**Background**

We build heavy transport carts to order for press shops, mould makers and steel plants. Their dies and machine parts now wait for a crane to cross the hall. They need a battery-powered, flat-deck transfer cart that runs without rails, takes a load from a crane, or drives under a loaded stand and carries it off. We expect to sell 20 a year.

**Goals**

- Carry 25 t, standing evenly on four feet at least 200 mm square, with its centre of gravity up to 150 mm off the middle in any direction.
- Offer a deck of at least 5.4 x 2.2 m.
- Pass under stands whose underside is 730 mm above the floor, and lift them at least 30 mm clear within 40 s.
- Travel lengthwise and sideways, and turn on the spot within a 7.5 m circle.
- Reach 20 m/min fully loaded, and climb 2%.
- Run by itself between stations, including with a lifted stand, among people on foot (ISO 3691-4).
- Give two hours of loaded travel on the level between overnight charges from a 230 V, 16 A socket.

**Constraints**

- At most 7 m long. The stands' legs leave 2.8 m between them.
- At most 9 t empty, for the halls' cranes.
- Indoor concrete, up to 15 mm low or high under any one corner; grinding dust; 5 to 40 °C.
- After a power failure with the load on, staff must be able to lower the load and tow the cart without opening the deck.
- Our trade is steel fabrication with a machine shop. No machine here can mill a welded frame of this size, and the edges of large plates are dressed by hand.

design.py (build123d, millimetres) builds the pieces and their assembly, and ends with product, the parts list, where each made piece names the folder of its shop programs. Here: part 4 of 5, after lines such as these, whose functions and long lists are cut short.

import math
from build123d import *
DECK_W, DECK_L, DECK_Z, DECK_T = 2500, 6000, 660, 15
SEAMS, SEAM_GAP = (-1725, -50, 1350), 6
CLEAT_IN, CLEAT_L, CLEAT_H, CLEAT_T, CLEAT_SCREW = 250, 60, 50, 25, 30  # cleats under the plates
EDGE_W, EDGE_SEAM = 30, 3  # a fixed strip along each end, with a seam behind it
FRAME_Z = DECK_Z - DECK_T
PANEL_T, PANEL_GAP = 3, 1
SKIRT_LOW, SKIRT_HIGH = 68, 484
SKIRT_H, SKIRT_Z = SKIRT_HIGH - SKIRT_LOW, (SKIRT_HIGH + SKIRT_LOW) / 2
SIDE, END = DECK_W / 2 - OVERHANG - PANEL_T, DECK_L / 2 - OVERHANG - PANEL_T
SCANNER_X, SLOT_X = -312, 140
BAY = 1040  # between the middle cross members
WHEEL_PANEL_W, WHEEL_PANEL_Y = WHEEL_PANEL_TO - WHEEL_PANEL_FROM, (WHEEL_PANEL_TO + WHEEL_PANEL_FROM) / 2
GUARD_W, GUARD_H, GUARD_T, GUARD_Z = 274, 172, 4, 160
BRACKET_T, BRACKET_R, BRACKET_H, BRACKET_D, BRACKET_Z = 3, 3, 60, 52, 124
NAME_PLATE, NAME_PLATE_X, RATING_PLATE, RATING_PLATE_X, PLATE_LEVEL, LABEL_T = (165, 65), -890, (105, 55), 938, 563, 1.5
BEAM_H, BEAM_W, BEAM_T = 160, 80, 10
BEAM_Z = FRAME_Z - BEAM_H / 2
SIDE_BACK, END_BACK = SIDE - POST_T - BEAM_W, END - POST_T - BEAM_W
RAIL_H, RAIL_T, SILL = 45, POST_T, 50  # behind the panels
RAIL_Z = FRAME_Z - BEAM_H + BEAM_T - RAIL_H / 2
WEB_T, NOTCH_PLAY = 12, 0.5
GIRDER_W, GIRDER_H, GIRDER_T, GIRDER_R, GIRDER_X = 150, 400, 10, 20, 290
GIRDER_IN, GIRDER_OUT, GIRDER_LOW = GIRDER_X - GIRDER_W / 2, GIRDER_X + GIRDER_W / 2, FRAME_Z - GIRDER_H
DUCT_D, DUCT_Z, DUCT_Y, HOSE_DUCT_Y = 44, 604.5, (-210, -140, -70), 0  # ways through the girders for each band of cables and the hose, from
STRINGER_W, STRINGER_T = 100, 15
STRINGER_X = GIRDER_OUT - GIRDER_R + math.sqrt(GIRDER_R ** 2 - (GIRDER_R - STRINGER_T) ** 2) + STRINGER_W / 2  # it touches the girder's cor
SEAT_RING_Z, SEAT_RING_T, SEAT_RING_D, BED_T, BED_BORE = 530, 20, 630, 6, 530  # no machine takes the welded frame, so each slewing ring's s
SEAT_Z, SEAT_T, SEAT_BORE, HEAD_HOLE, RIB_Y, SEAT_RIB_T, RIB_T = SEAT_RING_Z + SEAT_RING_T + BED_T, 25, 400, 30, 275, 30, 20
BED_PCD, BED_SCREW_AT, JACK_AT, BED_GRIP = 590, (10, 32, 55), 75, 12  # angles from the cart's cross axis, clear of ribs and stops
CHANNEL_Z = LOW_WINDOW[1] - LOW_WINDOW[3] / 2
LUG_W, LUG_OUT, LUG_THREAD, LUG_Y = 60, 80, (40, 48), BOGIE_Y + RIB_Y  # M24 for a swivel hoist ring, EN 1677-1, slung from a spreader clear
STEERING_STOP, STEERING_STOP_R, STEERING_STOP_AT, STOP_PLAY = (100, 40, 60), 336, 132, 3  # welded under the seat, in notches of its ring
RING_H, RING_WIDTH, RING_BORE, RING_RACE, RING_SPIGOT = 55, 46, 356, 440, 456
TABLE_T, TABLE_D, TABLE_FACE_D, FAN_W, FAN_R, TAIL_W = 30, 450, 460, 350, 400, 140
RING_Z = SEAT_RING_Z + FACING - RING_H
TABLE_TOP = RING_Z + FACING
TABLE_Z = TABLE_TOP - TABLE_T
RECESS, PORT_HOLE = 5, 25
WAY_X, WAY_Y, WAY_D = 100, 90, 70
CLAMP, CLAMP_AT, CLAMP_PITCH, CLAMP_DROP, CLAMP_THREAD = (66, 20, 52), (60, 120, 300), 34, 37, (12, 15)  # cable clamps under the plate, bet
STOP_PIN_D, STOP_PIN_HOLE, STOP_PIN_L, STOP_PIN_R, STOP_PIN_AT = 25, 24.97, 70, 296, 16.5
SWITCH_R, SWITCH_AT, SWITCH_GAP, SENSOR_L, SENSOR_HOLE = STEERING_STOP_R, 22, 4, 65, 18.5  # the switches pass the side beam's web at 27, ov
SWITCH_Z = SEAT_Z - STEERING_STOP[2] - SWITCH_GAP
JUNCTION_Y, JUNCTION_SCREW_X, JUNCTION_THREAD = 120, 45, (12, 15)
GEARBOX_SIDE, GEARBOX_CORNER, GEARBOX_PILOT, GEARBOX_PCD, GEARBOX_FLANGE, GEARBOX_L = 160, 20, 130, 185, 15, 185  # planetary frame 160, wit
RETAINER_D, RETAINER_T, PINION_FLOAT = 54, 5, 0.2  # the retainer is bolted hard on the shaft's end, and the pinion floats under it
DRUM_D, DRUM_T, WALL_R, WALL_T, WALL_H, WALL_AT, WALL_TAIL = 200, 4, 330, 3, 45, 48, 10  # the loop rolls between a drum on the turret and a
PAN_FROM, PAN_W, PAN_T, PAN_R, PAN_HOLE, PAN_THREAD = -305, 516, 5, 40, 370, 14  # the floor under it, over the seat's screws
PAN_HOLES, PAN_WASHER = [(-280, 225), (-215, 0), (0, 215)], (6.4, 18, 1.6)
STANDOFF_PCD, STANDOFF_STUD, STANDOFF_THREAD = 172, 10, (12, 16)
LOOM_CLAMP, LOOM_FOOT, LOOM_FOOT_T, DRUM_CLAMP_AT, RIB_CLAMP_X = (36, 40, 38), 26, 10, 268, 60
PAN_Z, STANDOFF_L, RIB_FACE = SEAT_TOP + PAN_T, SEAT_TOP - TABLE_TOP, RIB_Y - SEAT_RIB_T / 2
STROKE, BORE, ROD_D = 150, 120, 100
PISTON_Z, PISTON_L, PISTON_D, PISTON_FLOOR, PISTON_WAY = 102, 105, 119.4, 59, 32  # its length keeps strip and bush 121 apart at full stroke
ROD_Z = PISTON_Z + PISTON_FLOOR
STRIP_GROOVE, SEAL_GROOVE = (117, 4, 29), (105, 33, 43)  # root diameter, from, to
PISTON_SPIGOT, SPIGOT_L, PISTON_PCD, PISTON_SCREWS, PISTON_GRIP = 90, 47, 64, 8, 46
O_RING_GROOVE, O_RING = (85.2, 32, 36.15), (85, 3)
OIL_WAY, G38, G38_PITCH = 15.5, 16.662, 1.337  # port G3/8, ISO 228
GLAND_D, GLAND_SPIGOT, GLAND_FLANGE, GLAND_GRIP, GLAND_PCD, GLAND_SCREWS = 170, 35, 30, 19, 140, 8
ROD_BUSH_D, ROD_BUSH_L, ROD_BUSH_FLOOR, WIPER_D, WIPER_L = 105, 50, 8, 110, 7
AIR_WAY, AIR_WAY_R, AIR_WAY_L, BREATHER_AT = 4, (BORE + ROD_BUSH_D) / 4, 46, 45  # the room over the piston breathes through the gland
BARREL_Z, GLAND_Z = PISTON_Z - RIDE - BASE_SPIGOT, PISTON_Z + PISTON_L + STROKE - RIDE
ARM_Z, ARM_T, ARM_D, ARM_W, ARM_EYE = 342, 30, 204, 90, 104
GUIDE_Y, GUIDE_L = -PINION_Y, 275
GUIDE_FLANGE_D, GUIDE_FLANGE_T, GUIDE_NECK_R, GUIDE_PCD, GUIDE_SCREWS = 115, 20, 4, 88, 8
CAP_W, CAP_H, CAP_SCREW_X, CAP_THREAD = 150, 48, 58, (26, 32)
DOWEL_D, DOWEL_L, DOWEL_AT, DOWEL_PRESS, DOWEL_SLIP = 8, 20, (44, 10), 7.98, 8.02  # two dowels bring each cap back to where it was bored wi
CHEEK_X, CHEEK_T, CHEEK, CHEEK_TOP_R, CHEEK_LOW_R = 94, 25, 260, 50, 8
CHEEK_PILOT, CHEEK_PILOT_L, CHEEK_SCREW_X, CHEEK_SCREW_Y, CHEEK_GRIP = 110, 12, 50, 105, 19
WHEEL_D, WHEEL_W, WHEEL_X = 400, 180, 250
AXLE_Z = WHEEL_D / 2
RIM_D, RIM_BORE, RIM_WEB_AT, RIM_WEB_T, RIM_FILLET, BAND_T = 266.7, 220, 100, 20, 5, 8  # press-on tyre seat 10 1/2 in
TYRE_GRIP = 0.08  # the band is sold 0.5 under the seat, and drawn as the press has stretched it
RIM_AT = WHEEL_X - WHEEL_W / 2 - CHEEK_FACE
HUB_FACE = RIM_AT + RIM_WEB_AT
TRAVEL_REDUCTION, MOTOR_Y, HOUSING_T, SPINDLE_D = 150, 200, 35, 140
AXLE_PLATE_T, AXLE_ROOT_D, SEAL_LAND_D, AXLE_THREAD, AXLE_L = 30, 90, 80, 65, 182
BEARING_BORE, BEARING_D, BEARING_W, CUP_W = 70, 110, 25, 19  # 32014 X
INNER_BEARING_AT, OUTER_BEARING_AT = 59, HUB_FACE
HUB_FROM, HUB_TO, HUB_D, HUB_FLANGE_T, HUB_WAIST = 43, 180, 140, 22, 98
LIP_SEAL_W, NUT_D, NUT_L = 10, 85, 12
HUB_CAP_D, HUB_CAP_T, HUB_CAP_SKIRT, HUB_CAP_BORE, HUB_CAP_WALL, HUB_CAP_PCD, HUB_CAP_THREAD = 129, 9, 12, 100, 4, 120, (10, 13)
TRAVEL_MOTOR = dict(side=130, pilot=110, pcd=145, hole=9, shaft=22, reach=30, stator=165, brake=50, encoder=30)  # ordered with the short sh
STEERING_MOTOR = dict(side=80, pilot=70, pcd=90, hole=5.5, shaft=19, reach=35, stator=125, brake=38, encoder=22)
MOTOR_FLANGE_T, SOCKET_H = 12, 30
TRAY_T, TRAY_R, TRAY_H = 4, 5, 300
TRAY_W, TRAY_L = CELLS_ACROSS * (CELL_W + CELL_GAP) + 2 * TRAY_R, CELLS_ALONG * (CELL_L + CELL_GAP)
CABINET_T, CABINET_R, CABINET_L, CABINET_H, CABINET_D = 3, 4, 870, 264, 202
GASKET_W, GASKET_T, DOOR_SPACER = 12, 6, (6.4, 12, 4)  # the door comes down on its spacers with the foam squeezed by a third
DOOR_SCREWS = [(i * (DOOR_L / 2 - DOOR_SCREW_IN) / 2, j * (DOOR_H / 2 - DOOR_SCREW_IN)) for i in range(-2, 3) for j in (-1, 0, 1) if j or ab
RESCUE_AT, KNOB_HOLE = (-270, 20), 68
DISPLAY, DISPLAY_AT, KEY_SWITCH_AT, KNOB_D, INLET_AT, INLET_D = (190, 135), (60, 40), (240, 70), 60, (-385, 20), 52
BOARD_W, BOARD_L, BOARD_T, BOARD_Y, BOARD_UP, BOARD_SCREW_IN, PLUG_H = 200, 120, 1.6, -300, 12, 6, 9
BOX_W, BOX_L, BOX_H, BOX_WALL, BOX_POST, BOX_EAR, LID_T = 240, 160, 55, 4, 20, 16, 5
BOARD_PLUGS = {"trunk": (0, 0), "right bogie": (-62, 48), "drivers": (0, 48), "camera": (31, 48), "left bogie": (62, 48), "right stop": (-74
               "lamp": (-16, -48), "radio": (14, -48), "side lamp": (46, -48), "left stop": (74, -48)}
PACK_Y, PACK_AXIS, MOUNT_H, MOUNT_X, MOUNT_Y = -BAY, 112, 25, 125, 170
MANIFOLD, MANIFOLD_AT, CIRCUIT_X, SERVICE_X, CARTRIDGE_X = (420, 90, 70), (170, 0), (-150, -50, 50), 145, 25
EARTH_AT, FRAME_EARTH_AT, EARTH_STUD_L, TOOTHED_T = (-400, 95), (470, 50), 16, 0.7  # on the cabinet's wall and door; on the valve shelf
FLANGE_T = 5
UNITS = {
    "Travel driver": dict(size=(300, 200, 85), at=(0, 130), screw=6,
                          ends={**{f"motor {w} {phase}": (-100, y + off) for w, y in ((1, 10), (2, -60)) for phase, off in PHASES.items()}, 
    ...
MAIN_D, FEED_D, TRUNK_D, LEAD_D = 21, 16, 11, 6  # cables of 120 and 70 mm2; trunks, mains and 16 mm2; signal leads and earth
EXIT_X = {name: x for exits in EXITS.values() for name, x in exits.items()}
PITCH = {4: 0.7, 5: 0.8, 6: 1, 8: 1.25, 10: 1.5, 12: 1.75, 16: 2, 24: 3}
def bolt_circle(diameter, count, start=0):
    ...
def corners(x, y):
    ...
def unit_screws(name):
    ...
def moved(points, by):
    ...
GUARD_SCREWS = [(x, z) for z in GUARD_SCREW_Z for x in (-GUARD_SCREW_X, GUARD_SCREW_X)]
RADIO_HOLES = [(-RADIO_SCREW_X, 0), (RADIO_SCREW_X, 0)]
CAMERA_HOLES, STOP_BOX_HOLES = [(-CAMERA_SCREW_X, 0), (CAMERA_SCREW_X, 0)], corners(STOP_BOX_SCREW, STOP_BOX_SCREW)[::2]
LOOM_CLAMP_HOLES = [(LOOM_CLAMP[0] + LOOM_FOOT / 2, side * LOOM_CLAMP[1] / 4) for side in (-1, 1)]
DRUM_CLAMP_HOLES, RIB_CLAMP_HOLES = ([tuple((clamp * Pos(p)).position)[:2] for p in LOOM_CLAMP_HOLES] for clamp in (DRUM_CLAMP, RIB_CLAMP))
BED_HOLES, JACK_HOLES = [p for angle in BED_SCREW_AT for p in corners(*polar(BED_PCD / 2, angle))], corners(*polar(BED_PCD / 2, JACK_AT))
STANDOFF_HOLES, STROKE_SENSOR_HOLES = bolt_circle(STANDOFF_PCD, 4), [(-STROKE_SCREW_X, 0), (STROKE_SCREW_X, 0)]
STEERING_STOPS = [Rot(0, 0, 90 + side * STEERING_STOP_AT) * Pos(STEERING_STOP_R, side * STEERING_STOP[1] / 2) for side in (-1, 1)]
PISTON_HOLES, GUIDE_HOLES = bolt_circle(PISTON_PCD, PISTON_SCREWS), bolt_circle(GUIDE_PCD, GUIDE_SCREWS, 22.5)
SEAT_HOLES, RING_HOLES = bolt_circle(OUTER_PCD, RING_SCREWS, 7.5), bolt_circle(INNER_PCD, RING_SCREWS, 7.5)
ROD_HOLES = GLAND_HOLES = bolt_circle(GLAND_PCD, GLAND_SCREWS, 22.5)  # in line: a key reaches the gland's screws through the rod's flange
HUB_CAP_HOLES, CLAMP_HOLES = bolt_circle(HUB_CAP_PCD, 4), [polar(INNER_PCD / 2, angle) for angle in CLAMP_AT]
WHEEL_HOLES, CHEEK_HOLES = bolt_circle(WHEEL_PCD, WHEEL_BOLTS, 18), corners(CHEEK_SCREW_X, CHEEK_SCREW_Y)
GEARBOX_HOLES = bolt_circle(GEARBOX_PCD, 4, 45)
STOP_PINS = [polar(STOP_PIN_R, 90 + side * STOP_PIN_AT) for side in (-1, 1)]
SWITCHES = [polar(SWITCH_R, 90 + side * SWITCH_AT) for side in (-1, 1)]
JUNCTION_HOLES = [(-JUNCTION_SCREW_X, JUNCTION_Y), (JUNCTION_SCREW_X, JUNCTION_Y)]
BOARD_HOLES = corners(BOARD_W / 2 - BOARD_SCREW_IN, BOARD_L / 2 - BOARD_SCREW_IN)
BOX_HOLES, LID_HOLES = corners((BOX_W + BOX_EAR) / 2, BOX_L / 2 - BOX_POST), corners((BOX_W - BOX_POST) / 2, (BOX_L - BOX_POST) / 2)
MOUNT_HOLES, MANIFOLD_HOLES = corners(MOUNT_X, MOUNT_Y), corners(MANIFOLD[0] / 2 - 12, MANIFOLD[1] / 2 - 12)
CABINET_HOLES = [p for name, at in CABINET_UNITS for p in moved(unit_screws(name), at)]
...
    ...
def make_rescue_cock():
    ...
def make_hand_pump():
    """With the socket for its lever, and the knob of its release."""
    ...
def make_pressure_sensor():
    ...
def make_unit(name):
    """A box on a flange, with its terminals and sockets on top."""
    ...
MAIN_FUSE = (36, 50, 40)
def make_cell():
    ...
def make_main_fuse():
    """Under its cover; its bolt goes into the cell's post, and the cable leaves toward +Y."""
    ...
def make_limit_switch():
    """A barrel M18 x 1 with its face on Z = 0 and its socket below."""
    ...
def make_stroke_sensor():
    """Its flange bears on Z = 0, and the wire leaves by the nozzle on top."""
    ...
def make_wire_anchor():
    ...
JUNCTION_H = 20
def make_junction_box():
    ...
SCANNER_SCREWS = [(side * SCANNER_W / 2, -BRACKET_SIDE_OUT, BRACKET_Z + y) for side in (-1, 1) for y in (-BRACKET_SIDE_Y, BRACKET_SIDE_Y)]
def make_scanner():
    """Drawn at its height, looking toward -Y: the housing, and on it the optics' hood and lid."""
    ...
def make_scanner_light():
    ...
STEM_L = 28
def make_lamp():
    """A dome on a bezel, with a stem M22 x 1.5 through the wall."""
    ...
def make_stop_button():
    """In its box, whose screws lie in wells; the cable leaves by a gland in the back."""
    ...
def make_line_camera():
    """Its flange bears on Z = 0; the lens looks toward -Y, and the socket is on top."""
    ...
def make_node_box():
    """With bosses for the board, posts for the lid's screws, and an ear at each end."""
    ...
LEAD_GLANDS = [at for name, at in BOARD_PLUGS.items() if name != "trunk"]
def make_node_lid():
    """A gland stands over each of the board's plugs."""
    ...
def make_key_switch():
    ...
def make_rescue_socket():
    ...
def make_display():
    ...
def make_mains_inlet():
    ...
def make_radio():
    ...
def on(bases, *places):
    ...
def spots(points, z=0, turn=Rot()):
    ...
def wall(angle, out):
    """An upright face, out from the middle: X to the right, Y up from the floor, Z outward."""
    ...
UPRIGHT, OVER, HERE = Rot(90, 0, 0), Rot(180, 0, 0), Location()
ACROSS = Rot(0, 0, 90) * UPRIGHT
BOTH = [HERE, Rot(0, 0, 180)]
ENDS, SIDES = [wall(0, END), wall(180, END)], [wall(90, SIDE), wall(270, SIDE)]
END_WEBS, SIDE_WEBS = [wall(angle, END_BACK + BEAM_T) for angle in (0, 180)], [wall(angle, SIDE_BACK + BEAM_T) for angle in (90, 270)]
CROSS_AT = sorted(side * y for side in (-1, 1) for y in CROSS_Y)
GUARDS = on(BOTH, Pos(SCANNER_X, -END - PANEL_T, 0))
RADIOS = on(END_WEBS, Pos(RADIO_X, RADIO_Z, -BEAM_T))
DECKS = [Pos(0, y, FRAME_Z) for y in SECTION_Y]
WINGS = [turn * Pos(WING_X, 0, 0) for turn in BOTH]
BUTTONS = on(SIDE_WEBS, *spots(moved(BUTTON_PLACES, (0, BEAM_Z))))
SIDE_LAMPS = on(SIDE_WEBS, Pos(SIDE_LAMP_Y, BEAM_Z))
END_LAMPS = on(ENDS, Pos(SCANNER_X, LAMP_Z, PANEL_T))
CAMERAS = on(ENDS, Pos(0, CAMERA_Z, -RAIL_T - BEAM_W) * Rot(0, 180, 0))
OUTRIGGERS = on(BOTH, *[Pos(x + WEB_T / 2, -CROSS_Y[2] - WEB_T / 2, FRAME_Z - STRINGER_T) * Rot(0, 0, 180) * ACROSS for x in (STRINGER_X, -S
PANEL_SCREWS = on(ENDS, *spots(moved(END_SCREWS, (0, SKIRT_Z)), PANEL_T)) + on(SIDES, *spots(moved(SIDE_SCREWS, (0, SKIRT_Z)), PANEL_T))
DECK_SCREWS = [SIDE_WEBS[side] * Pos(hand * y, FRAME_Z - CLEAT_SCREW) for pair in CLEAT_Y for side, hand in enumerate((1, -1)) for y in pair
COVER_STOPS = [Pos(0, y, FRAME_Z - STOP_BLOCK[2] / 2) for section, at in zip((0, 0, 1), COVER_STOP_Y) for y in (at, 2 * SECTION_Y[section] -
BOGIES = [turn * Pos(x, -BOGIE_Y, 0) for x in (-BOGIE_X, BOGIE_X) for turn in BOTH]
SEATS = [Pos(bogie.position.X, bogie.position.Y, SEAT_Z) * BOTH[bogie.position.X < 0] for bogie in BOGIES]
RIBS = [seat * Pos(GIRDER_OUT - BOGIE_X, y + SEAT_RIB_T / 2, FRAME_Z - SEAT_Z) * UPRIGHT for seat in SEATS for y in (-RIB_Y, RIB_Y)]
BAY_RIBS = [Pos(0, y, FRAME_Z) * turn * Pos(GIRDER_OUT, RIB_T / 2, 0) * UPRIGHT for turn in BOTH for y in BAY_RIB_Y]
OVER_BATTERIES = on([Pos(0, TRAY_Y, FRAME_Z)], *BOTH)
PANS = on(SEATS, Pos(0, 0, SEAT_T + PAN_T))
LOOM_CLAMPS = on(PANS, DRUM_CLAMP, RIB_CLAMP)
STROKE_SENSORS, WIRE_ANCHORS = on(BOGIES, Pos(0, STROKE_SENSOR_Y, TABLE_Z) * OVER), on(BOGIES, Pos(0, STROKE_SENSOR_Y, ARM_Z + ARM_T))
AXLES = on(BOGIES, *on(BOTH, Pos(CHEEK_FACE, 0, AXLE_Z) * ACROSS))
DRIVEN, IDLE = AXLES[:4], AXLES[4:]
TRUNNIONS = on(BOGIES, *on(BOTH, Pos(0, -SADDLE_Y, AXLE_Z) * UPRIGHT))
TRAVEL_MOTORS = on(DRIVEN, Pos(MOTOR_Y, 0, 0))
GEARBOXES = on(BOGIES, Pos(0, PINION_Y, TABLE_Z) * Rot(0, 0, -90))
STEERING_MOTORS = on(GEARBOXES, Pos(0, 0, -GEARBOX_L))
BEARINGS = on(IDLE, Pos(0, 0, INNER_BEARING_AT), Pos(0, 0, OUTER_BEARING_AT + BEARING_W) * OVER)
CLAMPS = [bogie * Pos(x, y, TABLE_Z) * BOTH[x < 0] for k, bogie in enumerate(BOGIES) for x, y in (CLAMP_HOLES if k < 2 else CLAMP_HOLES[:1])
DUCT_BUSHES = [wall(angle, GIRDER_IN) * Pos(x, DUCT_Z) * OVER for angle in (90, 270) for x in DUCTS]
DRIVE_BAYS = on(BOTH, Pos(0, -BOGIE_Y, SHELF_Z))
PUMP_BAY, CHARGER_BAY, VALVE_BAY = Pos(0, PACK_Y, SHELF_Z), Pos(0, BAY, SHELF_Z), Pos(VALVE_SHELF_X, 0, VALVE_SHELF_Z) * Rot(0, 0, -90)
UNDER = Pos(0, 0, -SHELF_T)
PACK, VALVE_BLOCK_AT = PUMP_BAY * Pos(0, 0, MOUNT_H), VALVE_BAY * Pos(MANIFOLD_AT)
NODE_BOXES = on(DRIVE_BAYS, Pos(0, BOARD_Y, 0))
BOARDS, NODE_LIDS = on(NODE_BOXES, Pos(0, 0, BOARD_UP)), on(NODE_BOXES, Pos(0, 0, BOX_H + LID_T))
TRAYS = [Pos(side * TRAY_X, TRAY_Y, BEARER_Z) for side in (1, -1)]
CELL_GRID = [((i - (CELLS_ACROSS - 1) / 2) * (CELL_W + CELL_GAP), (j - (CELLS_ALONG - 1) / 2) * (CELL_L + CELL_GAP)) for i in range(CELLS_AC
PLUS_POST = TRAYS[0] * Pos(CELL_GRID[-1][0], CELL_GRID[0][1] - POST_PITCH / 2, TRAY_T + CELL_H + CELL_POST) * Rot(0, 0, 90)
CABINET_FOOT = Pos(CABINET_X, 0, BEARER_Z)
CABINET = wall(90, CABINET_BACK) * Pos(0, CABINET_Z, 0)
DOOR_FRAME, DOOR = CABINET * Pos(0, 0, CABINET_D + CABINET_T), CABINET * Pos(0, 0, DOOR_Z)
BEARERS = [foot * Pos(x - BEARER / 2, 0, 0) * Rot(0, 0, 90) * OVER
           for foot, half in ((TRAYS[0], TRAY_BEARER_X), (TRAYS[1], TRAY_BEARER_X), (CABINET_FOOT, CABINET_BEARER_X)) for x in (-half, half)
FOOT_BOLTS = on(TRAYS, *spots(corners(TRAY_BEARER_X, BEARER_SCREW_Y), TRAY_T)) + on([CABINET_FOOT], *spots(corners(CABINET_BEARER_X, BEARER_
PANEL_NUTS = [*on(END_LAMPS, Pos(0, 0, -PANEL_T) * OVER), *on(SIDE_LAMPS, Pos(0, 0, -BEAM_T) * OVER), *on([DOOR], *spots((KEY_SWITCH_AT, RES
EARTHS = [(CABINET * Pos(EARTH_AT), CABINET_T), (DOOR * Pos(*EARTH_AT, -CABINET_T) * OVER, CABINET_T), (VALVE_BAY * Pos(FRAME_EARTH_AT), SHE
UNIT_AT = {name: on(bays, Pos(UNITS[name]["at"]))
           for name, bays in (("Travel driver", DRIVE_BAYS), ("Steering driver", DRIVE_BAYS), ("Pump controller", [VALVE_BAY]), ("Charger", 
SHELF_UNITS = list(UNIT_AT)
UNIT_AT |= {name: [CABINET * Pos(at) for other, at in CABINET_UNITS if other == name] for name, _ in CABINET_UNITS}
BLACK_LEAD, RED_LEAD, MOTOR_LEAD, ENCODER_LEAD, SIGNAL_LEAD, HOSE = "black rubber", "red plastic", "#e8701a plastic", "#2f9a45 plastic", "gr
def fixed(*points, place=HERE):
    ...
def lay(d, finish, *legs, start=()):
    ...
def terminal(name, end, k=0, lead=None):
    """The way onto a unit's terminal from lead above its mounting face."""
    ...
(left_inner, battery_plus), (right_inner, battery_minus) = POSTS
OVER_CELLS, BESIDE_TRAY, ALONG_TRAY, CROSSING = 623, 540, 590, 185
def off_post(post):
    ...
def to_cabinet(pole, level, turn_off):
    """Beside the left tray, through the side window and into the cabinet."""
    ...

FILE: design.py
lay(MAIN_D, BLACK_LEAD, off_post(left_inner), fixed(*[(side * BESIDE_TRAY, left_inner.Y, z) for side, z in ((1, OVER_CELLS), (1, CROSSING), (-1, CROSSING), (-1, OVER_CELLS))]), off_post(right_inner)[::-1])
lay(MAIN_D, RED_LEAD, fixed(*[(0, y, MAIN_FUSE[2] - 12) for y in (MAIN_FUSE[1] / 2, battery_plus.X - ALONG_TRAY)], place=PLUS_POST), fixed((ALONG_TRAY, battery_plus.Y, 300)),
    to_cabinet("plus", 300, 200), terminal("Isolator", "in", lead=145))
lay(MAIN_D, BLACK_LEAD, off_post(battery_minus), fixed(*[(x, battery_minus.Y, z) for x, z in ((-BESIDE_TRAY, OVER_CELLS), (-BESIDE_TRAY, CROSSING), (ALONG_TRAY, CROSSING))]),
    to_cabinet("minus", 260, EXIT_X["minus"]), terminal("Power block", "in", 1, 145))


if __name__ == "__main__":
    def copies(places, piece):
        return [place * piece for place in places]

    lamp, nipple, seat_valve = make_lamp(), make_grease_nipple(), make_solenoid_valve(SEAT_VALVE_H)
    assembly = Compound(children=[
        *copies([Pos(0, y + WEB_T / 2, 0) * UPRIGHT for y in CROSS_AT[1:-1]], make_cross_member()),  # Cross member
        *copies([Pos(0, y + WEB_T / 2, 0) * UPRIGHT for y in (CROSS_AT[0], CROSS_AT[-1])], make_arched_member()),  # Arched member
        *copies([wall(angle, GIRDER_X) * Pos(0, GIRDER_LOW + GIRDER_H / 2) for angle in (90, 270)], make_main_girder()),  # Main girder
        *copies(SEATS, make_bogie_seat()),  # Bogie seat
        *copies(on(BOGIES, *on(STEERING_STOPS, Pos(0, 0, SEAT_Z - STEERING_STOP[2] / 2))), make_steering_stop()),  # Steering stop
        *copies(on(SEATS, Pos(0, 0, SEAT_T + WALL_H / 2)), make_loom_wall()),  # Loom wall
        *copies(COVER_STOPS, make_stop_block()),  # Stop block
        *copies(RIBS, make_deck_rib()),  # Deck rib
        *copies(BAY_RIBS, make_bay_rib()),  # Bay rib
        *copies([Pos(0, y, FRAME_Z) for y in SEAMS], make_centre_rib()),  # Centre rib
        *copies(on(OVER_BATTERIES, Pos(GIRDER_OUT, WEB_T / 2, -STRINGER_T) * UPRIGHT), make_stringer_bracket()),  # Stringer bracket
        *copies([Pos(0, k * BAY, CHANNEL_Z) * UPRIGHT for k in range(-2, 3)], make_cable_tray()),  # Cable tray
        SIDE_WEBS[0] * Pos(0, BEAM_Z, -BEAM_T) * make_left_beam(),  # Left beam-1
        SIDE_WEBS[1] * Pos(0, BEAM_Z, -BEAM_T) * make_right_beam(),  # Right beam-1
        *copies(on(END_WEBS, Pos(0, BEAM_Z, -BEAM_T)), make_end_beam()),  # End beam
        *copies(OUTRIGGERS, make_outrigger()),  # Outrigger
        *copies(on(BOTH, Pos(STRINGER_X, 0, FRAME_Z - STRINGER_T / 2) * Rot(0, 0, 90)), make_stringer()),  # Stringer
        *copies([Pos(x, y, SKIRT_LOW) * Rot(0, 0, 90 * k) for k, (x, y) in enumerate(corners(SIDE, END))], make_corner_post()),  # Corner post
        *copies(on(ENDS, Pos(0, SKIRT_LOW + RAIL_T + CENTRE_POST_L / 2, -RAIL_T - BEAM_W / 2) * Rot(0, 0, 90)), make_centre_post()),  # Centre post
        *copies(on(ENDS, Pos(0, RAIL_Z, -RAIL_T / 2)), make_end_rail()),  # End rail
        *copies(on(SIDES, Pos(0, RAIL_Z, -RAIL_T / 2)), make_side_rail()),  # Side rail
        *copies(on(ENDS, Pos(0, SKIRT_LOW) * Rot(0, 180, 0)), make_end_sill()),  # End sill
        *copies(on(SIDES, Pos(0, SKIRT_LOW) * Rot(0, 180, 0)), make_side_sill()),  # Side sill
        *copies(on(SIDE_WEBS, Pos(-LUG_Y, BEAM_Z), Pos(LUG_Y, BEAM_Z)), make_lifting_lug()),  # Lifting lug
        *copies(BEARERS, make_bearer()),  # Bearer
        *copies(on(DRIVE_BAYS, UNDER), make_drive_shelf()),  # Drive shelf
        PUMP_BAY * UNDER * make_pump_shelf(),  # Pump shelf-1
        VALVE_BAY * UNDER * make_valve_shelf(),  # Valve shelf-1
        CHARGER_BAY * UNDER * make_charger_shelf(),  # Charger shelf-1
        *copies(on(RADIOS, UNDER), make_radio_plate()),  # Radio plate

        *copies(on(BOTH, Pos(0, (EDGE_W - DECK_L) / 2, FRAME_Z)), make_deck_edge()),  # Deck edge
        *copies(on(DECKS[:1], *WINGS), make_front_wing()),  # Front wing
        DECKS[0] * make_front_cover(),  # Front cover-1
        *copies(on(DECKS[1:2], *WINGS), make_middle_wing()),  # Middle wing
        *copies(on(OVER_BATTERIES, Pos((GIRDER_OUT + STRINGER_W + SIDE_BACK) / 2, 0, 0)), make_wing_stiffener()),  # Wing stiffener
        DECKS[1] * make_middle_cover(),  # Middle cover-1
        DECKS[2] * make_middle_deck(),  # Middle deck-1
        DECKS[3] * make_rear_deck(),  # Rear deck-1
        *copies(on(DECK_SCREWS, Pos(0, CLEAT_SCREW - CLEAT_H / 2, -BEAM_T - CLEAT_T / 2)), make_deck_cleat()),  # Deck cleat
        *copies(DECK_SCREWS, make_cap_screw(12, 30)),  # Deck screw
        *copies(on(ENDS, Pos(0, SKIRT_Z)), make_end_panel()),  # End panel
        *copies(on(SIDES, Pos(-WHEEL_PANEL_Y, SKIRT_Z), Pos(WHEEL_PANEL_Y, SKIRT_Z)), make_wheel_panel()),  # Wheel panel
        *copies([*on(SIDES, Pos(-BAY, SKIRT_Z), Pos(BAY, SKIRT_Z)), SIDES[1] * Pos(0, SKIRT_Z)], make_bay_panel()),  # Bay panel
        SIDES[0] * Pos(0, SKIRT_Z) * make_control_bezel(),  # Control bezel-1
        *copies(PANEL_SCREWS, make_button_screw(8, 12)),  # Panel screw

        END_WEBS[0] * Pos(NAME_PLATE_X, PLATE_LEVEL) * make_name_plate(),  # Name plate-1
        END_WEBS[0] * Pos(RATING_PLATE_X, PLATE_LEVEL) * make_rating_plate(),  # Rating plate-1
        *copies(on(GUARDS, Pos(0, 0, GUARD_Z)), make_scanner_guard()),  # Scanner guard
        *copies(on(GUARDS, Pos(0, 0, GUARD_Z + GUARD_H / 2), Pos(0, 0, GUARD_Z - GUARD_H / 2 - GUARD_T)), make_guard_lid()),  # Guard lid
        *copies(on(ENDS, *spots(moved(GUARD_SCREWS, (SCANNER_X, 0)), PANEL_T + GUARD_T)), make_button_screw(8, 16)),  # Guard screw
        *copies(on(ENDS, *spots(moved(GUARD_SCREWS[2:], (SCANNER_X, 0)), 0, OVER)), make_nut(8, 13, 6.8)),  # Guard nut
        *copies(on(GUARDS, Pos(0, 0, BRACKET_Z)), make_scanner_bracket()),  # Scanner bracket
        *copies(on(ENDS, *spots(moved(BRACKET_SCREWS, (SCANNER_X, 0)), PANEL_T + BRACKET_T)), make_button_screw(5, 12)),  # Bracket screw
        *copies(on(ENDS, *spots(moved(BRACKET_SCREWS, (SCANNER_X, 0)), 0, OVER)), make_nut(5, 8, 4.7)),  # Bracket nut
        *copies(GUARDS, make_scanner()),  # Scanner
        *copies(GUARDS, make_scanner_light()),  # Scanner light
        *copies(on(GUARDS, *[Pos(p) * Rot(0, math.copysign(90, p[0]), 0) * Pos(0, 0, BRACKET_T) for p in SCANNER_SCREWS]), make_button_screw(5, 10)),  # Scanner screw
        *copies(END_LAMPS, lamp),  # End lamp
        *copies(SIDE_LAMPS, lamp),  # Side lamp
        *copies(BUTTONS, make_stop_button()),  # Stop button
        *copies(on(BUTTONS, *spots(STOP_BOX_HOLES, FLANGE_T)), make_cap_screw(5, 12)),  # Button screw
        *copies(CAMERAS, make_line_camera()),  # Line camera
        *copies(on(CAMERAS, *spots(CAMERA_HOLES, FLANGE_T)), make_cap_screw(6, 12)),  # Camera screw
        *copies(PANEL_NUTS, make_nut(22, 30, 8)),  # Panel nut
        *copies(RADIOS, make_radio()),  # Radio
        *copies(on(RADIOS, *spots(RADIO_HOLES, FLANGE_T)), make_cap_screw(6, 12)),  # Radio screw

        *copies(on(BOGIES, Pos(0, 0, SEAT_Z - BED_T)), make_seat_bed()),  # Seat bed
        *copies(on(BOGIES, Pos(0, 0, SEAT_RING_Z)), make_seat_ring()),  # Seat ring
        *copies(on(BOGIES, *spots(BED_HOLES, SEAT_Z + BED_GRIP)), make_cap_screw(12, 35)),  # Bed screw
        *copies(on(BOGIES, Pos(0, 0, RING_Z)), make_slewing_ring_outer()),  # Slewing ring outer
        *copies(on(BOGIES, Pos(0, 0, RING_Z)), make_slewing_ring_inner()),  # Slewing ring inner
        *copies(on(BOGIES, *spots(SEAT_HOLES, SEAT_RING_Z + SEAT_RING_T)), make_cap_screw(16, 50)),  # Seat screw
        *copies(on(PANS, Pos(0, 0, -PAN_T)), make_cable_pan()),  # Cable pan
        *copies(on(PANS, *spots(PAN_HOLES), *spots(DRUM_CLAMP_HOLES + RIB_CLAMP_HOLES, LOOM_FOOT_T)), make_sleeve(*PAN_WASHER)),  # Pan washer
        *copies(on(PANS, *spots(PAN_HOLES, PAN_WASHER[2])), make_button_screw(6, 16)),  # Pan screw
        *copies(on(BOGIES, *spots(STANDOFF_HOLES, TABLE_TOP)), make_standoff()),  # Standoff
        *copies(on(PANS, Pos(0, 0, -PAN_T)), make_turntable()),  # Turntable
        *copies(PANS, make_loom_drum()),  # Loom drum
        *copies(on(PANS, *spots(STANDOFF_HOLES)), make_button_screw(8, 16)),  # Turntable screw
        *copies(LOOM_CLAMPS[:4], make_loom_clamp(3)),  # Loom clamp
        *copies(LOOM_CLAMPS[4:], make_loom_clamp(1)),  # Band clamp
        *copies(on(LOOM_CLAMPS, *spots(LOOM_CLAMP_HOLES, LOOM_FOOT_T + PAN_WASHER[2])), make_cap_screw(6, 25)),  # Loom clamp screw
        *copies(on(BOGIES, *spots(RING_HOLES, RING_Z + RING_WIDTH)), make_cap_screw(16, 70)),  # Ring screw
        *copies(on(BOGIES, Pos(0, 0, TABLE_Z)), make_turning_plate()),  # Turning plate
        *copies(on(BOGIES, *spots(STOP_PINS, TABLE_Z)), make_dowel(STOP_PIN_D, STOP_PIN_L)),  # Stop pin
        *copies(on(BOGIES, *spots(SWITCHES, SWITCH_Z)), make_limit_switch()),  # Limit switch
        *copies(on(BOGIES, *spots(SWITCHES, TABLE_Z, OVER), *spots(SWITCHES, TABLE_TOP)), make_nut(18, 24, 4)),  # Sensor nut
        *copies(STROKE_SENSORS, make_stroke_sensor()),  # Stroke sensor
        *copies(on(STROKE_SENSORS, *spots(STROKE_SENSOR_HOLES, FLANGE_T)), make_cap_screw(5, 12)),  # Sensor screw
        *copies(WIRE_ANCHORS, make_wire_anchor()),  # Wire anchor
        *copies(on(BOGIES, *spots(corners(WAY_X, WAY_Y), TABLE_TOP)), make_cable_bush(WAY_D, TABLE_T)),  # Table grommet
        *copies(CLAMPS, make_cable_clamp()),  # Cable clamp
        *copies(on(CLAMPS, Pos(0, 0, -CLAMP[2]) * OVER), make_cap_screw(6, 60)),  # Clamp screw
        *copies(DUCT_BUSHES, make_cable_bush(DUCT_D, GIRDER_W + 4)),  # Duct grommet
        *copies(on(BOGIES, Pos(0, JUNCTION_Y, TABLE_TOP)), make_junction_box()),  # Junction box
        *copies(on(BOGIES, *spots(JUNCTION_HOLES, TABLE_TOP + JUNCTION_H - 4)), make_cap_screw(5, 25)),  # Junction screw
        *copies(GEARBOXES, make_steering_reducer()),  # Steering reducer
        *copies(GEARBOXES, make_steering_reducer_output()),  # Steering reducer output
        *copies(STEERING_MOTORS, make_reducer_input(STEERING_MOTOR, STEERING_INPUT_D, STEERING_INPUT_L)),  # Steering reducer input
        *copies(on(GEARBOXES, *spots(GEARBOX_HOLES, -GEARBOX_FLANGE, OVER)), make_cap_screw(12, 35)),  # Reducer screw
        *copies(STEERING_MOTORS, make_motor_stator(STEERING_MOTOR)),  # Steering stator
        *copies(STEERING_MOTORS, make_motor_rotor(STEERING_MOTOR)),  # Steering rotor
        *copies(STEERING_MOTORS, make_motor_brake(STEERING_MOTOR)),  # Steering brake
        *copies(STEERING_MOTORS, make_motor_encoder(STEERING_MOTOR)),  # Steering encoder
        *copies(on(STEERING_MOTORS, *spots(bolt_circle(STEERING_MOTOR["pcd"], 4, 45), -MOTOR_FLANGE_T, OVER)), make_cap_screw(5, 20)),  # Steering motor screw
        *copies(on(GEARBOXES, Pos(0, 0, SHAFT_SHOULDER)), make_steering_pinion()),  # Steering pinion
        *copies(on(GEARBOXES, Pos(0, 0, SHAFT_END)), make_pinion_retainer()),  # Pinion retainer
        *copies(on(GEARBOXES, Pos(0, 0, SHAFT_END + RETAINER_T)), make_hexagon_bolt(12, 30)),  # Retainer bolt

        *copies(on(BOGIES, Pos(0, 0, ROD_Z)), make_piston_rod()),  # Piston rod
        *copies(on(BOGIES, Pos(0, 0, ROD_Z + sum(O_RING_GROOVE[1:]) / 2)), make_o_ring(*O_RING)),  # O-ring
        *copies(on(BOGIES, Pos(0, 0, PISTON_Z)), make_piston()),  # Piston
        *copies(on(BOGIES, *spots(PISTON_HOLES, ROD_Z - PISTON_GRIP, OVER)), make_cap_screw(12, 65)),  # Piston screw
        *copies(on(BOGIES, Pos(0, 0, PISTON_Z + SEAL_GROOVE[1] + 0.1)), make_piston_seal()),  # Piston seal
        *copies(on(BOGIES, Pos(0, 0, PISTON_Z + STRIP_GROOVE[1] + 0.1)), make_sleeve(STRIP_GROOVE[0], BORE - 0.06, STRIP_GROOVE[2] - STRIP_GROOVE[1] - 0.2)),  # Guide strip
        *copies(on(BOGIES, *spots(ROD_HOLES, TABLE_TOP)), make_cap_screw(16, 50)),  # Rod screw
        *copies(on(BOGIES, Pos(0, 0, TABLE_Z + RECESS)), make_burst_valve()),  # Burst valve
        *copies(on(BOGIES, Pos(0, GUIDE_Y, TABLE_Z + RECESS - GUIDE_L)), make_guide_pin()),  # Guide pin
        *copies(on(BOGIES, *spots(moved(GUIDE_HOLES, (0, GUIDE_Y)), TABLE_Z + RECESS - GUIDE_FLANGE_T, OVER)), make_cap_screw(12, 40)),  # Guide pin bolt
        *copies(on(BOGIES, Pos(0, 0, BARREL_Z)), make_cylinder_barrel()),  # Cylinder barrel
        *copies(on(BOGIES, Pos(0, 0, BARREL_Z)), make_cylinder_base()),  # Cylinder base
        *copies(on(BOGIES, Pos(0, 0, AXLE_Z)), make_trunnion_collar()),  # Trunnion collar
        *copies(on(BOGIES, Pos(0, 0, ARM_Z)), make_torque_arm()),  # Torque arm
        *copies(on(BOGIES, Pos(0, GLAND_D / 2, GLAND_Z + BREATHER_AT) * Rot(-90, 0, 0)), make_breather()),  # Breather
        *copies(on(BOGIES, Pos(0, 0, GLAND_Z)), make_cylinder_gland()),  # Cylinder gland
        *copies(on(BOGIES, Pos(0, 0, GLAND_Z + ROD_BUSH_FLOOR)), make_sleeve(ROD_D, ROD_BUSH_D + 0.06, ROD_BUSH_L)),  # Rod bush
        *copies(on(BOGIES, Pos(0, 0, GLAND_Z + GLAND_L - WIPER_L)), make_lip_seal(ROD_FIT, WIPER_D, WIPER_L)),  # Rod wiper
        *copies(on(BOGIES, *spots(GLAND_HOLES, GLAND_Z + GLAND_SPIGOT + GLAND_GRIP)), make_cap_screw(10, 35)),  # Gland screw
        *copies(on(BOGIES, Pos(0, GUIDE_Y, ARM_Z + ARM_T) * OVER), make_guide_bush()),  # Guide bush
        *copies(on(BOGIES, Pos(0, 0, ARM_Z) * Pos(ARM_NIPPLE) * UPRIGHT), nipple),  # Guide nipple
        *copies(TRUNNIONS, make_trunnion_bush()),  # Trunnion bush

        *copies(on(AXLES, Pos(0, 0, -CHEEK_T)), make_yoke_cheek()),  # Yoke cheek
        *copies(TRUNNIONS, make_yoke_saddle()),  # Yoke saddle
        *copies(on(TRUNNIONS, *[Pos(p) * Rot(-90, 0, 0) * Pos(0, 0, -DOWEL_L / 2) for p in DOWELS]), make_dowel(DOWEL_D, DOWEL_L)),  # Cap dowel
        *copies(TRUNNIONS, make_trunnion_cap()),  # Trunnion cap
        *copies(on(TRUNNIONS, Pos(CAP_NIPPLE) * Rot(-90, 0, 0)), nipple),  # Trunnion nipple
        *copies(on(TRUNNIONS, *[Pos(p) * Pos(0, CAP_H, 0) * Rot(-90, 0, 0) for p in CAP_SCREWS]), make_cap_screw(12, 70)),  # Cap screw
        *copies(on(AXLES, *spots(CHEEK_HOLES, CHEEK_GRIP)), make_cap_screw(16, 40)),  # Axle screw
        *copies(DRIVEN, make_hub_reducer()),  # Hub reducer
        *copies(DRIVEN, make_hub_reducer_drum()),  # Hub reducer drum
        *copies(TRAVEL_MOTORS, make_reducer_input(TRAVEL_MOTOR, INPUT_D, TRAVEL_INPUT_L)),  # Hub reducer input
        *copies(on(DRIVEN, Pos(IDLER_X, 0, 0)), make_hub_reducer_idler()),  # Hub reducer idler
        *copies(DRIVEN, make_hub_reducer_sun()),  # Hub reducer sun
        *copies(TRAVEL_MOTORS, make_motor_stator(TRAVEL_MOTOR)),  # Travel stator
        *copies(TRAVEL_MOTORS, make_motor_rotor(TRAVEL_MOTOR)),  # Travel rotor
        *copies(TRAVEL_MOTORS, make_motor_brake(TRAVEL_MOTOR)),  # Travel brake
        *copies(TRAVEL_MOTORS, make_motor_encoder(TRAVEL_MOTOR)),  # Travel encoder
        *copies(on(TRAVEL_MOTORS, *spots(bolt_circle(TRAVEL_MOTOR["pcd"], 4, 45), -MOTOR_FLANGE_T, OVER)), make_cap_screw(8, 25)),  # Travel motor screw
        *copies(IDLE, make_axle_plate()),  # Axle plate
        *copies(IDLE, make_stub_axle()),  # Stub axle
        *copies(IDLE, make_idle_hub()),  # Idle hub
        *copies(BEARINGS, make_bearing_cone()),  # Bearing cone
        *copies(BEARINGS, make_bearing_cup()),  # Bearing cup
        *copies(on(IDLE, Pos(0, 0, HUB_FROM + 1)), make_lip_seal(SEAL_LAND_D, BEARING_D, LIP_SEAL_W)),  # Hub seal
        *copies(on(IDLE, Pos(0, 0, OUTER_BEARING_AT + BEARING_W)), make_locknut()),  # Locknut
        *copies(on(IDLE, Pos(0, 0, HUB_TO)), make_hub_cap()),  # Hub cap
        *copies(on(IDLE, *spots(HUB_CAP_HOLES, HUB_TO + HUB_CAP_T)), make_button_screw(4, 16)),  # Hub cap screw
        *copies(on(AXLES, Pos(0, 0, RIM_AT)), make_wheel_rim()),  # Wheel rim
        *copies(on(AXLES, Pos(0, 0, RIM_AT)), make_sleeve(RIM_D - TYRE_GRIP, RIM_D + 2 * BAND_T, WHEEL_W)),  # Tyre band
        *copies(on(AXLES, Pos(0, 0, RIM_AT)), make_tyre()),  # Tyre
        *copies(on(AXLES, *spots(WHEEL_HOLES, HUB_FACE + RIM_WEB_T)), make_hexagon_bolt(16, 40)),  # Wheel bolt

        *copies(on([PUMP_BAY], *spots(MOUNT_HOLES)), make_rubber_mount()),  # Rubber mount
        PACK * make_power_pack(),  # Power pack-1
        *copies(on([PACK], *spots(MOUNT_HOLES, FLANGE_T)), make_cap_screw(8, 14)),  # Pack screw
        VALVE_BLOCK_AT * make_manifold(),  # Manifold-1
        *copies(on([VALVE_BLOCK_AT], *spots(MANIFOLD_HOLES, MANIFOLD[2])), make_cap_screw(8, 80)),  # Manifold screw
        *copies(on([VALVE_BLOCK_AT], *HOLDING_PORTS), seat_valve),  # Holding valve
        *copies(on([VALVE_BLOCK_AT], *FLOW_PORTS), make_solenoid_valve(FLOW_VALVE_H)),  # Flow valve
        VALVE_BLOCK_AT * LOWERING_PORT * seat_valve,  # Lowering valve-1
        *copies(on([VALVE_BLOCK_AT], *COCK_PORTS), make_rescue_cock()),  # Rescue cock
        VALVE_BLOCK_AT * HAND_PUMP_PORT * make_hand_pump(),  # Hand pump-1
        *copies(on([VALVE_BLOCK_AT], *GAUGE_PORTS), make_pressure_sensor()),  # Pressure sensor

        *copies(on(TRAYS, UPRIGHT), make_battery_tray()),  # Battery tray
        *copies(on(TRAYS, *on(BOTH, Pos(0, TRAY_L / 2, 0) * ACROSS)), make_tray_end()),  # Tray end
        *copies(on(TRAYS, *spots(CELL_GRID, TRAY_T)), make_cell()),  # Cell
        PLUS_POST * make_main_fuse(),  # Main fuse-1
        *copies(FOOT_BOLTS, make_hexagon_bolt(10, 16)),  # Foot bolt
        CABINET * make_cabinet_shell(),  # Cabinet shell-1
        *copies(on([CABINET_FOOT], *on(BOTH, Pos(0, CABINET_L / 2, 0) * ACROSS)), make_cabinet_end()),  # Cabinet end
        *copies(on([CABINET], *spots(CABINET_EXITS[MAIN_D])), make_sealing_grommet(MAIN_D)),  # Battery grommet
        *copies(on([CABINET], *spots(CABINET_EXITS[FEED_D])), make_sealing_grommet(FEED_D)),  # Cabinet grommet
        *copies(on([CABINET], *spots(CABINET_EXITS[TRUNK_D])), make_sealing_grommet(TRUNK_D)),  # Trunk grommet
        *copies(on([CABINET], *spots(CABINET_EXITS[LEAD_D])), make_sealing_grommet(LEAD_D)),  # Lead grommet
        DOOR_FRAME * Pos(0, 0, -CABINET_T) * make_door_frame(),  # Door frame-1
        DOOR_FRAME * make_door_gasket(),  # Door gasket-1
        *copies(on([DOOR_FRAME], *spots(DOOR_SCREWS)), make_sleeve(*DOOR_SPACER)),  # Door spacer
        DOOR * Pos(0, 0, -CABINET_T) * make_cabinet_door(),  # Cabinet door-1
        *copies(on([DOOR], *spots(DOOR_SCREWS)), make_button_screw(6, 16)),  # Door screw
        DOOR * Pos(UNITS["Isolator"]["at"]) * make_cable_bush(KNOB_HOLE, 8, (KNOB_HOLE - KNOB_D) / 2 + 0.6),  # Knob seal-1
        DOOR * Pos(RESCUE_AT) * make_rescue_socket(),  # Rescue socket-1
        DOOR * Pos(DISPLAY_AT) * make_display(),  # Display-1
        *copies(on([DOOR * Pos(DISPLAY_AT)], *spots(DISPLAY_HOLES, 6)), make_button_screw(4, 12)),  # Display screw
        DOOR * Pos(INLET_AT) * make_mains_inlet(),  # Mains inlet-1
        *copies(on([DOOR * Pos(INLET_AT)], *spots(INLET_HOLES, 6)), make_button_screw(4, 12)),  # Inlet screw
        DOOR * Pos(KEY_SWITCH_AT) * make_key_switch(),  # Key switch-1
        *copies(UNIT_AT["Isolator"], make_unit("Isolator")),  # Isolator
        *copies(UNIT_AT["Fuse block"], make_unit("Fuse block")),  # Fuse block
        *copies(UNIT_AT["Mains breaker"], make_unit("Mains breaker")),  # Mains breaker
        *copies(UNIT_AT["Contactor"], make_unit("Contactor")),  # Contactor
        *copies(UNIT_AT["Power block"], make_unit("Power block")),  # Power block
        *copies(UNIT_AT["Converter"], make_unit("Converter")),  # Converter
        *copies(UNIT_AT["Breaker block"], make_unit("Breaker block")),  # Breaker block
        *copies(UNIT_AT["Safety controller"], make_unit("Safety controller")),  # Safety controller
        *copies(UNIT_AT["Vehicle controller"], make_unit("Vehicle controller")),  # Vehicle controller
        *copies(on([CABINET], *spots(CABINET_HOLES, FLANGE_T)), make_cap_screw(5, 10)),  # Cabinet screw
        *copies(on([CABINET], *spots(CABINET_HOLES, -CABINET_T, OVER)), make_clinch_nut(5)),  # Wall nut
        *copies(on([DOOR_FRAME], *spots(DOOR_SCREWS, -CABINET_T, OVER)), make_clinch_nut(6)),  # Lip nut
        *copies(on([DOOR], *spots(DOOR_NUTS, -CABINET_T, OVER)), make_clinch_nut(4)),  # Door nut
        *copies([face * Pos(0, 0, -sheet) for face, sheet in EARTHS], make_earth_stud()),  # Earth stud
        *copies([face for face, _ in EARTHS], make_sleeve(6.4, 11, TOOTHED_T)),  # Toothed washer
        *copies([face * Pos(0, 0, TOOTHED_T) for face, _ in EARTHS], make_nut(6, 10, 5.2)),  # Earth nut
        *copies(UNIT_AT["Travel driver"], make_unit("Travel driver")),  # Travel driver
        *copies(UNIT_AT["Steering fuse"], make_unit("Steering fuse")),  # Steering fuse

        *copies(UNIT_AT["Steering driver"], make_unit("Steering driver")),  # Steering driver
        *copies(UNIT_AT["Pump controller"], make_unit("Pump controller")),  # Pump controller
        *copies(UNIT_AT["Charger"], make_unit("Charger")),  # Charger
        *copies([place for name in SHELF_UNITS for place in on(UNIT_AT[name], *spots(unit_screws(name), FLANGE_T))], make_cap_screw(6, 12)),  # Shelf screw
        *copies(NODE_BOXES, make_node_box()),  # Node box
        *copies(on(NODE_BOXES, *spots(BOX_HOLES, FLANGE_T)), make_cap_screw(6, 12)),  # Box screw
        *copies(BOARDS, make_node_board()),  # Node board
        *copies(on(BOARDS, *spots(BOARD_HOLES, BOARD_T)), make_button_screw(4, 8)),  # Board screw
        *copies(on(NODE_LIDS, Pos(0, 0, -LID_T)), make_node_lid()),  # Node lid
        *copies(on(NODE_LIDS, *spots(LID_HOLES)), make_cap_screw(5, 16)),  # Lid screw
        *copies(on(NODE_LIDS, *spots(LEAD_GLANDS)), make_cable_gland(16)),  # Lead gland
        *copies(on(NODE_LIDS, Pos(BOARD_PLUGS["trunk"])), make_cable_gland(20)),  # Trunk gland
    ])

    def every(name, count):
        return [f"{name}-{k + 1}" for k in range(count)]

    def share(name, k, count=1):
        """The copies of name that belong to the k-th bogie, wheel or end."""
        return [f"{name}-{k * count + i + 1}" for i in range(count)]

    def each(k, *names):
        return [f"{name}-{k + 1}" for name in names]

    def made(name, material, finish):
        return {name: {"folder": name.lower().replace(" ", "_"), "material": material, "finish": finish}}

    def bought(title, material, finish, grams, *threads, **more):
        return {"bought": title, "material": material, "finish": finish, "grams": grams, **({"threads": list(threads)} if threads else {}), **more}

    def male(d, pitch, start, end):
        return {"male": True, "d": d, "pitch": pitch, "from": [0, 0, start], "to": [0, 0, end]}

    def tapped(d, points, start, end, pitch=None):
        return [{"male": False, "d": d, "pitch": pitch or PITCH[d], "from": [x, y, start], "to": [x, y, end]} for x, y in points]

    YELLOW, BLACK, GREY = "#f2cf1d paint", "black paint", "light grey paint"
    S355, S235, ALLOY = "structural steel S355", "mild steel S235", "alloy steel 42CrMo4"
    pieces = {}
    for names, material, finish in (
            (("Cross member", "Arched member", "Main girder", "Bogie seat", "Steering stop", "Stop block", "Deck rib", "Bay rib", "Centre rib", "Left beam", "Right beam", "End beam", "Outrigger", "Stringer",
              "Stringer bracket", "Lifting lug", "Deck edge", "Front wing", "Front cover", "Middle wing", "Wing stiffener", "Middle cover", "Middle deck", "Rear deck", "Deck cleat"), S355, YELLOW),
            (("Corner post", "Centre post", "End rail", "Side rail", "End sill", "Side sill", "Bearer", "Drive shelf", "Pump shelf", "Valve shelf", "Charger shelf", "Radio plate", "Cable tray",
              "Loom wall", "End panel", "Wheel panel", "Bay panel", "Control bezel", "Scanner guard", "Guard lid", "Scanner bracket"), S235, YELLOW),
            (("Seat ring", "Turning plate", "Cylinder barrel", "Cylinder base", "Trunnion collar", "Torque arm", "Yoke cheek", "Yoke saddle", "Trunnion cap", "Axle plate"), S355, BLACK),
            (("Battery tray", "Tray end", "Turntable", "Loom drum"), S235, BLACK),
            (("Cabinet shell", "Cabinet end", "Door frame", "Cabinet door"), S235, GREY),
            (("Piston rod", "Guide pin"), ALLOY, "chrome"),
            (("Stub axle",), ALLOY, "steel"),
            (("Piston",), "steel C45", "steel"),
            (("Steering pinion",), "case-hardening steel 16MnCr5", "steel"),
            (("Cylinder gland", "Pinion retainer"), "steel C45", "zinc steel"),
            (("Idle hub",), "steel C45", BLACK),
            (("Wheel rim",), "ductile iron", YELLOW),
            (("Hub cap",), "aluminium 6061-T6", "aluminium"),
            (("Cable pan",), "PP", "black plastic"),
            (("Trunnion bush", "Guide bush"), "phosphor bronze", "bronze"),
            (("Name plate",), "aluminium 5052-H32", BLACK),
            (("Rating plate",), "aluminium 5052-H32", "aluminium"),
            (("Node board",), "FR4", "green")):
        for name in names:
            pieces |= made(name, material, finish)

    # Screws of M10 and over are class 10.9, the others 8.8; all of them go in with threadlocker
    pieces |= {name: {"bought": size} for name, size in {
        "Guard nut": "ISO4032 M8", "Bracket screw": "ISO7380 M5x12", "Scanner screw": "ISO7380 M5x10", "Radio screw": "ISO4762 M6x12", "Deck screw": "ISO4762 M12x30",
        "Display screw": "ISO7380 M4x12", "Inlet screw": "ISO7380 M4x12", "Bracket nut": "ISO4032 M5", "Clamp screw": "ISO4762 M6x60", "Hub cap screw": "ISO7380 M4x16",
        "Wall nut": "CLINCH M5", "Lip nut": "CLINCH M6", "Door nut": "CLINCH M4", "Earth stud": "STUD M6x16", "Earth nut": "ISO4032 M6",
        "Seat screw": "ISO4762 M16x50", "Ring screw": "ISO4762 M16x70", "Stop pin": "ISO2338 25x70", "Junction screw": "ISO4762 M5x25", "Reducer screw": "ISO4762 M12x35",
        "Steering motor screw": "ISO4762 M5x20", "Retainer bolt": "ISO4017 M12x30", "Rod screw": "ISO4762 M16x50", "Guide pin bolt": "ISO4762 M12x40", "Gland screw": "ISO4762 M10x35",
        "Cap screw": "ISO4762 M12x70", "Axle screw": "ISO4762 M16x40", "Travel motor screw": "ISO4762 M8x25", "Wheel bolt": "ISO4017 M16x40", "Pack screw": "ISO4762 M8x14",
        "Manifold screw": "ISO4762 M8x80", "Foot bolt": "ISO4017 M10x16", "Door screw": "ISO7380 M6x16", "Cabinet screw": "ISO4762 M5x10", "Shelf screw": "ISO4762 M6x12",
        "Piston screw": "ISO4762 M12x65", "Pan screw": "ISO7380 M6x16", "Loom clamp screw": "ISO4762 M6x25", "Button screw": "ISO4762 M5x12", "Camera screw": "ISO4762 M6x12",
        "Bed screw": "ISO4762 M12x35", "Turntable screw": "ISO7380 M8x16", "Sensor screw": "ISO4762 M5x12", "Cap dowel": "ISO2338 8x20",
        "Box screw": "ISO4762 M6x12", "Lid screw": "ISO4762 M5x16", "Lead gland": "GLAND M16", "Board screw": "ISO7380 M4x8"}.items()}
    pieces |= {"Panel screw": {"bought": "ISO7380 M8x12", "finish": YELLOW}, "Guard screw": {"bought": "ISO7380 M8x16", "finish": "zinc steel"},
               "O-ring": {"bought": "ORING 85x3", "material": "rubber NBR"}}

    RING = "four-point ball slewing ring, sealed, 550 x 356 x 55, external gear m5 z108"
    STEERING_REDUCER = "planetary gearbox, frame 160, three stages, 200:1, 1000 Nm, 1600 Nm peak, 25 kN radial, splined shaft ISO 14 8 x 42 x 48"
    STEERING_SERVO = "servo motor 48 V 1.2 kW 3000 rpm 3.8 Nm, flange 80, with 24 V spring brake 5 Nm and multi-turn absolute safety encoder, PL d"
    HUB_REDUCER = "planetary hub reducer 150:1 with offset input, 2400 Nm peak, 60 kN radial, with tapered roller bearings and lip seal"
    TRAVEL_SERVO = "servo motor 48 V 3 kW 3000 rpm 9.5 Nm, flange 130, with 24 V spring brake 16 Nm and safety encoder, PL d"
    BEARING, TYRE = "tapered roller bearing 32014 X, 70 x 110 x 25", "press-on polyurethane tyre 400 x 180 - 267, 5400 kg"
    SCANNER, LAMP = "safety laser scanner 24 V 8 W, 275 degrees, two OSSD outputs, fields switched over CANopen Safety", "LED signal lamp 24 V 3 W, dome 75, stem M22"
    STEM, CARTRIDGE = male(22, 1.5, 0, -STEM_L), male(CAVITY_D, 1.5, 0, -CARTRIDGE_L)
    DRIVER = "24 V logic supply, safe torque off, safe speed and position over CANopen Safety (PL d), 24 V brake outputs made from the 48 V bus, with release inputs"
    NODE_BOX = "die-cast aluminium enclosure 240 x 160 x 60, IP66, with ears, lid and gasket"
    pieces |= {
        "Slewing ring outer": bought(RING, ALLOY, "steel", 26000, *tapped(16, SEAT_HOLES, RING_H, RING_H - RING_WIDTH)),
        "Slewing ring inner": bought(RING, ALLOY, "steel", 18000),
        "Steering reducer": bought(STEERING_REDUCER, "steel", "#d8301c paint", 16000, *tapped(5, bolt_circle(STEERING_MOTOR["pcd"], 4, 45), -GEARBOX_L, 12 - GEARBOX_L)),
        "Steering reducer output": bought(STEERING_REDUCER, "steel", "steel", 8500, *tapped(12, [(0, 0)], SHAFT_END, SHAFT_END - 30)),
        "Steering reducer input": bought(STEERING_REDUCER, "steel", "steel", 450),
        "Steering stator": bought(STEERING_SERVO, "aluminium", BLACK, 2500),
        "Steering rotor": bought(STEERING_SERVO, "steel", "steel", 1000),
        "Steering brake": bought(STEERING_SERVO, "steel", BLACK, 800),
        "Steering encoder": bought(STEERING_SERVO, "aluminium", "dark grey paint", 200),
        "Seat bed": bought("pourable epoxy chocking resin for slewing rings, 130 MPa", "epoxy resin", "#8a8f86 plastic", 850),
        "Standoff": bought("hexagon standoff M8 x 100, male and female", "steel", "zinc steel", 110, male(8, 1.25, 0, -STANDOFF_STUD), *tapped(8, [(0, 0)], STANDOFF_L, STANDOFF_L - 14)),
        "Loom clamp": bought("flat cable clamp with rubber jaw, for 30 x 38", "PP", "black plastic", 25),
        "Band clamp": bought("flat cable clamp with rubber jaw, for 10 x 38", "PP", "black plastic", 50),
        "Pan washer": bought("large washer ISO 7093, 6.4 x 18 x 1.6", "steel", "zinc steel", 2.8),
        "Line camera": bought("line-tracking and code-reading camera 24 V 3 W with its own light, 80 to 300 mm, CANopen, IP67", "PC-ABS", "dark grey plastic", 250),
        "Node box": bought(NODE_BOX, "aluminium", GREY, 1100, *tapped(4, BOARD_HOLES, BOARD_UP, BOARD_UP - 9), *tapped(5, LID_HOLES, BOX_H, BOX_H - 14)),
        "Node lid": bought(NODE_BOX, "aluminium", GREY, 480, *tapped(16, LEAD_GLANDS, LID_T, 0, 1.5), *tapped(20, [BOARD_PLUGS["trunk"]], LID_T, 0, 1.5)),
        "Trunk gland": bought("cable gland M20 x 1.5, for 7 to 13, IP68", "PA6", "black plastic", 12, male(20, 1.5, 0, -8)),
        **dict.fromkeys(("Guide nipple", "Trunnion nipple"), bought("grease nipple DIN 71412 A M6", "steel", "zinc steel", 3, male(6, 1, 0, -5.5))),
        "Pressure sensor": bought("pressure sensor 250 bar, G1/4, 24 V, 4 to 20 mA", "stainless steel 304", "stainless steel", 100, male(G14, G38_PITCH, 0, -12)),
        "Limit switch": bought("inductive limit switch M18, 24 V, 8 mm, normally closed", "brass", "chrome", 60, male(18, 1, 0, 10 - SENSOR_L)),
        "Stroke sensor": bought("redundant draw-wire sensor 24 V 2 W, 250 mm, with wire-break detection, CANopen Safety, PL d, IP67", "aluminium", "dark grey paint", 400),
        "Wire anchor": bought("draw-wire end fitting M4", "stainless steel 304", "stainless steel", 2, male(4, 0.7, 0, -6)),
        "Sensor nut": bought("locknut M18 x 1", "brass", "chrome", 8, *tapped(18, [(0, 0)], 0, 4, 1)),
        "Table grommet": bought("cable grommet 70 x 30", "rubber EPDM", "black rubber", 17),
        "Cable clamp": bought("split twin cable clamp with rubber inserts, for 15 to 21 and 8", "PP", "black plastic", 60),
        "Duct grommet": bought("cable grommet sleeve 44 x 154", "rubber EPDM", "black rubber", 48),
        **{name: bought(f"sealing grommet IP67 for a cable of {d}", "rubber EPDM", "black rubber", grams)
           for name, d, grams in (("Battery grommet", MAIN_D, 4), ("Cabinet grommet", FEED_D, 3), ("Trunk grommet", TRUNK_D, 2), ("Lead grommet", LEAD_D, 1.5))},
        "Knob seal": bought("lip grommet for a shaft of 60", "rubber EPDM", "black rubber", 10),
        "Door gasket": bought("self-adhesive sealing strip 12 x 6, closed-cell EPDM foam", "foam", "black rubber", 25),
        "Door spacer": bought("spacer 6.4 x 12 x 4", "steel", "zinc steel", 2.5),
        "Junction box": bought("sensor junction box 24 V, three ports M12, IP67", "PBT", "black plastic", 90),
        "Piston seal": bought("piston U-seal 120 x 105 x 9, polyurethane, 400 bar", "TPU", "blue rubber", 25),
        "Guide strip": bought("guide strip 25 x 1.5, fabric-reinforced polyester, cut from the coil", "PET", "#8a5a2b plastic", 18, flexible=True),
        "Rod bush": bought("self-lubricating wrapped bush 100 x 105 x 50, bronze lined with PTFE, ISO 3547", "phosphor bronze", "bronze", 350),
        "Rod wiper": bought("rod wiper 100 x 110 x 7, polyurethane in a steel case", "TPU", "blue rubber", 30),
        "Breather": bought("breather plug M10, sintered bronze", "brass", "brass", 10, male(10, 1.5, 0, -8)),
        "Burst valve": bought("hose burst valve G3/8, 350 bar, shuts at 20 L/min, with swivel outlet", "steel", "zinc steel", 450, male(G38, G38_PITCH, 0, -12)),
        "Holding valve": bought("seat valve cartridge, tight both ways without current, 250 bar, coil 24 V 18 W", "steel", BLACK, 400, CARTRIDGE),
        "Flow valve": bought("proportional flow valve cartridge, pressure-compensated both ways, 0 to 8 L/min, 250 bar, coil 24 V 20 W", "steel", BLACK, 550, CARTRIDGE),
        "Lowering valve": bought("3/2 valve cartridge, pump or tank, 250 bar, coil 24 V 18 W", "steel", BLACK, 400, CARTRIDGE),
        "Rescue cock": bought("needle shut-off valve cartridge with handwheel, 250 bar", "steel", "red paint", 170, CARTRIDGE),
        "Hand pump": bought("hand pump cartridge 6 cm3, 200 bar, with release valve and plug-in lever", "steel", "zinc steel", 700, CARTRIDGE),
        "Hub reducer": bought(HUB_REDUCER, "ductile iron", BLACK, 26000, *tapped(8, moved(bolt_circle(TRAVEL_MOTOR["pcd"], 4, 45), (MOTOR_Y, 0)), 0, 18)),
        "Hub reducer drum": bought(HUB_REDUCER, "steel", BLACK, 17000, *tapped(16, WHEEL_HOLES, HUB_FACE, HUB_FACE - 25)),
        "Hub reducer input": bought(HUB_REDUCER, "steel", "steel", 450),
        "Hub reducer idler": bought(HUB_REDUCER, "steel", "steel", 700),
        "Hub reducer sun": bought(HUB_REDUCER, "steel", "steel", 3500),
        "Travel stator": bought(TRAVEL_SERVO, "aluminium", BLACK, 8000),
        "Travel rotor": bought(TRAVEL_SERVO, "steel", "steel", 3300),
        "Travel brake": bought(TRAVEL_SERVO, "steel", BLACK, 2500),
        "Travel encoder": bought(TRAVEL_SERVO, "aluminium", "dark grey paint", 500),
        "Bearing cone": bought(BEARING, "bearing steel 100Cr6", "steel", 600),
        "Bearing cup": bought(BEARING, "bearing steel 100Cr6", "steel", 250),
        "Hub seal": bought("radial shaft seal 80 x 110 x 10, NBR", "rubber NBR", "black rubber", 60),
        "Locknut": bought("bearing locknut KMK 13, M65 x 2, self-locking", "steel", "steel", 200, *tapped(AXLE_THREAD, [(0, 0)], 0, NUT_L, 2)),
        "Tyre band": bought(TYRE, "steel", "blackened steel", 9700),
        "Tyre": bought(TYRE, "polyurethane", "#b98a5a plastic", 13200),
        "Rubber mount": bought("rubber mount 40 x 25, M8 stud and socket", "rubber NR", "black rubber", 70, male(8, 1.25, 0, -12), *tapped(8, [(0, 0)], MOUNT_H, MOUNT_H - 10)),
        "Power pack": bought("hydraulic power pack 48 V 4 kW, 14 L/min, relief valve 155 bar, tank 14 L", "steel", "dark grey paint", 48000),
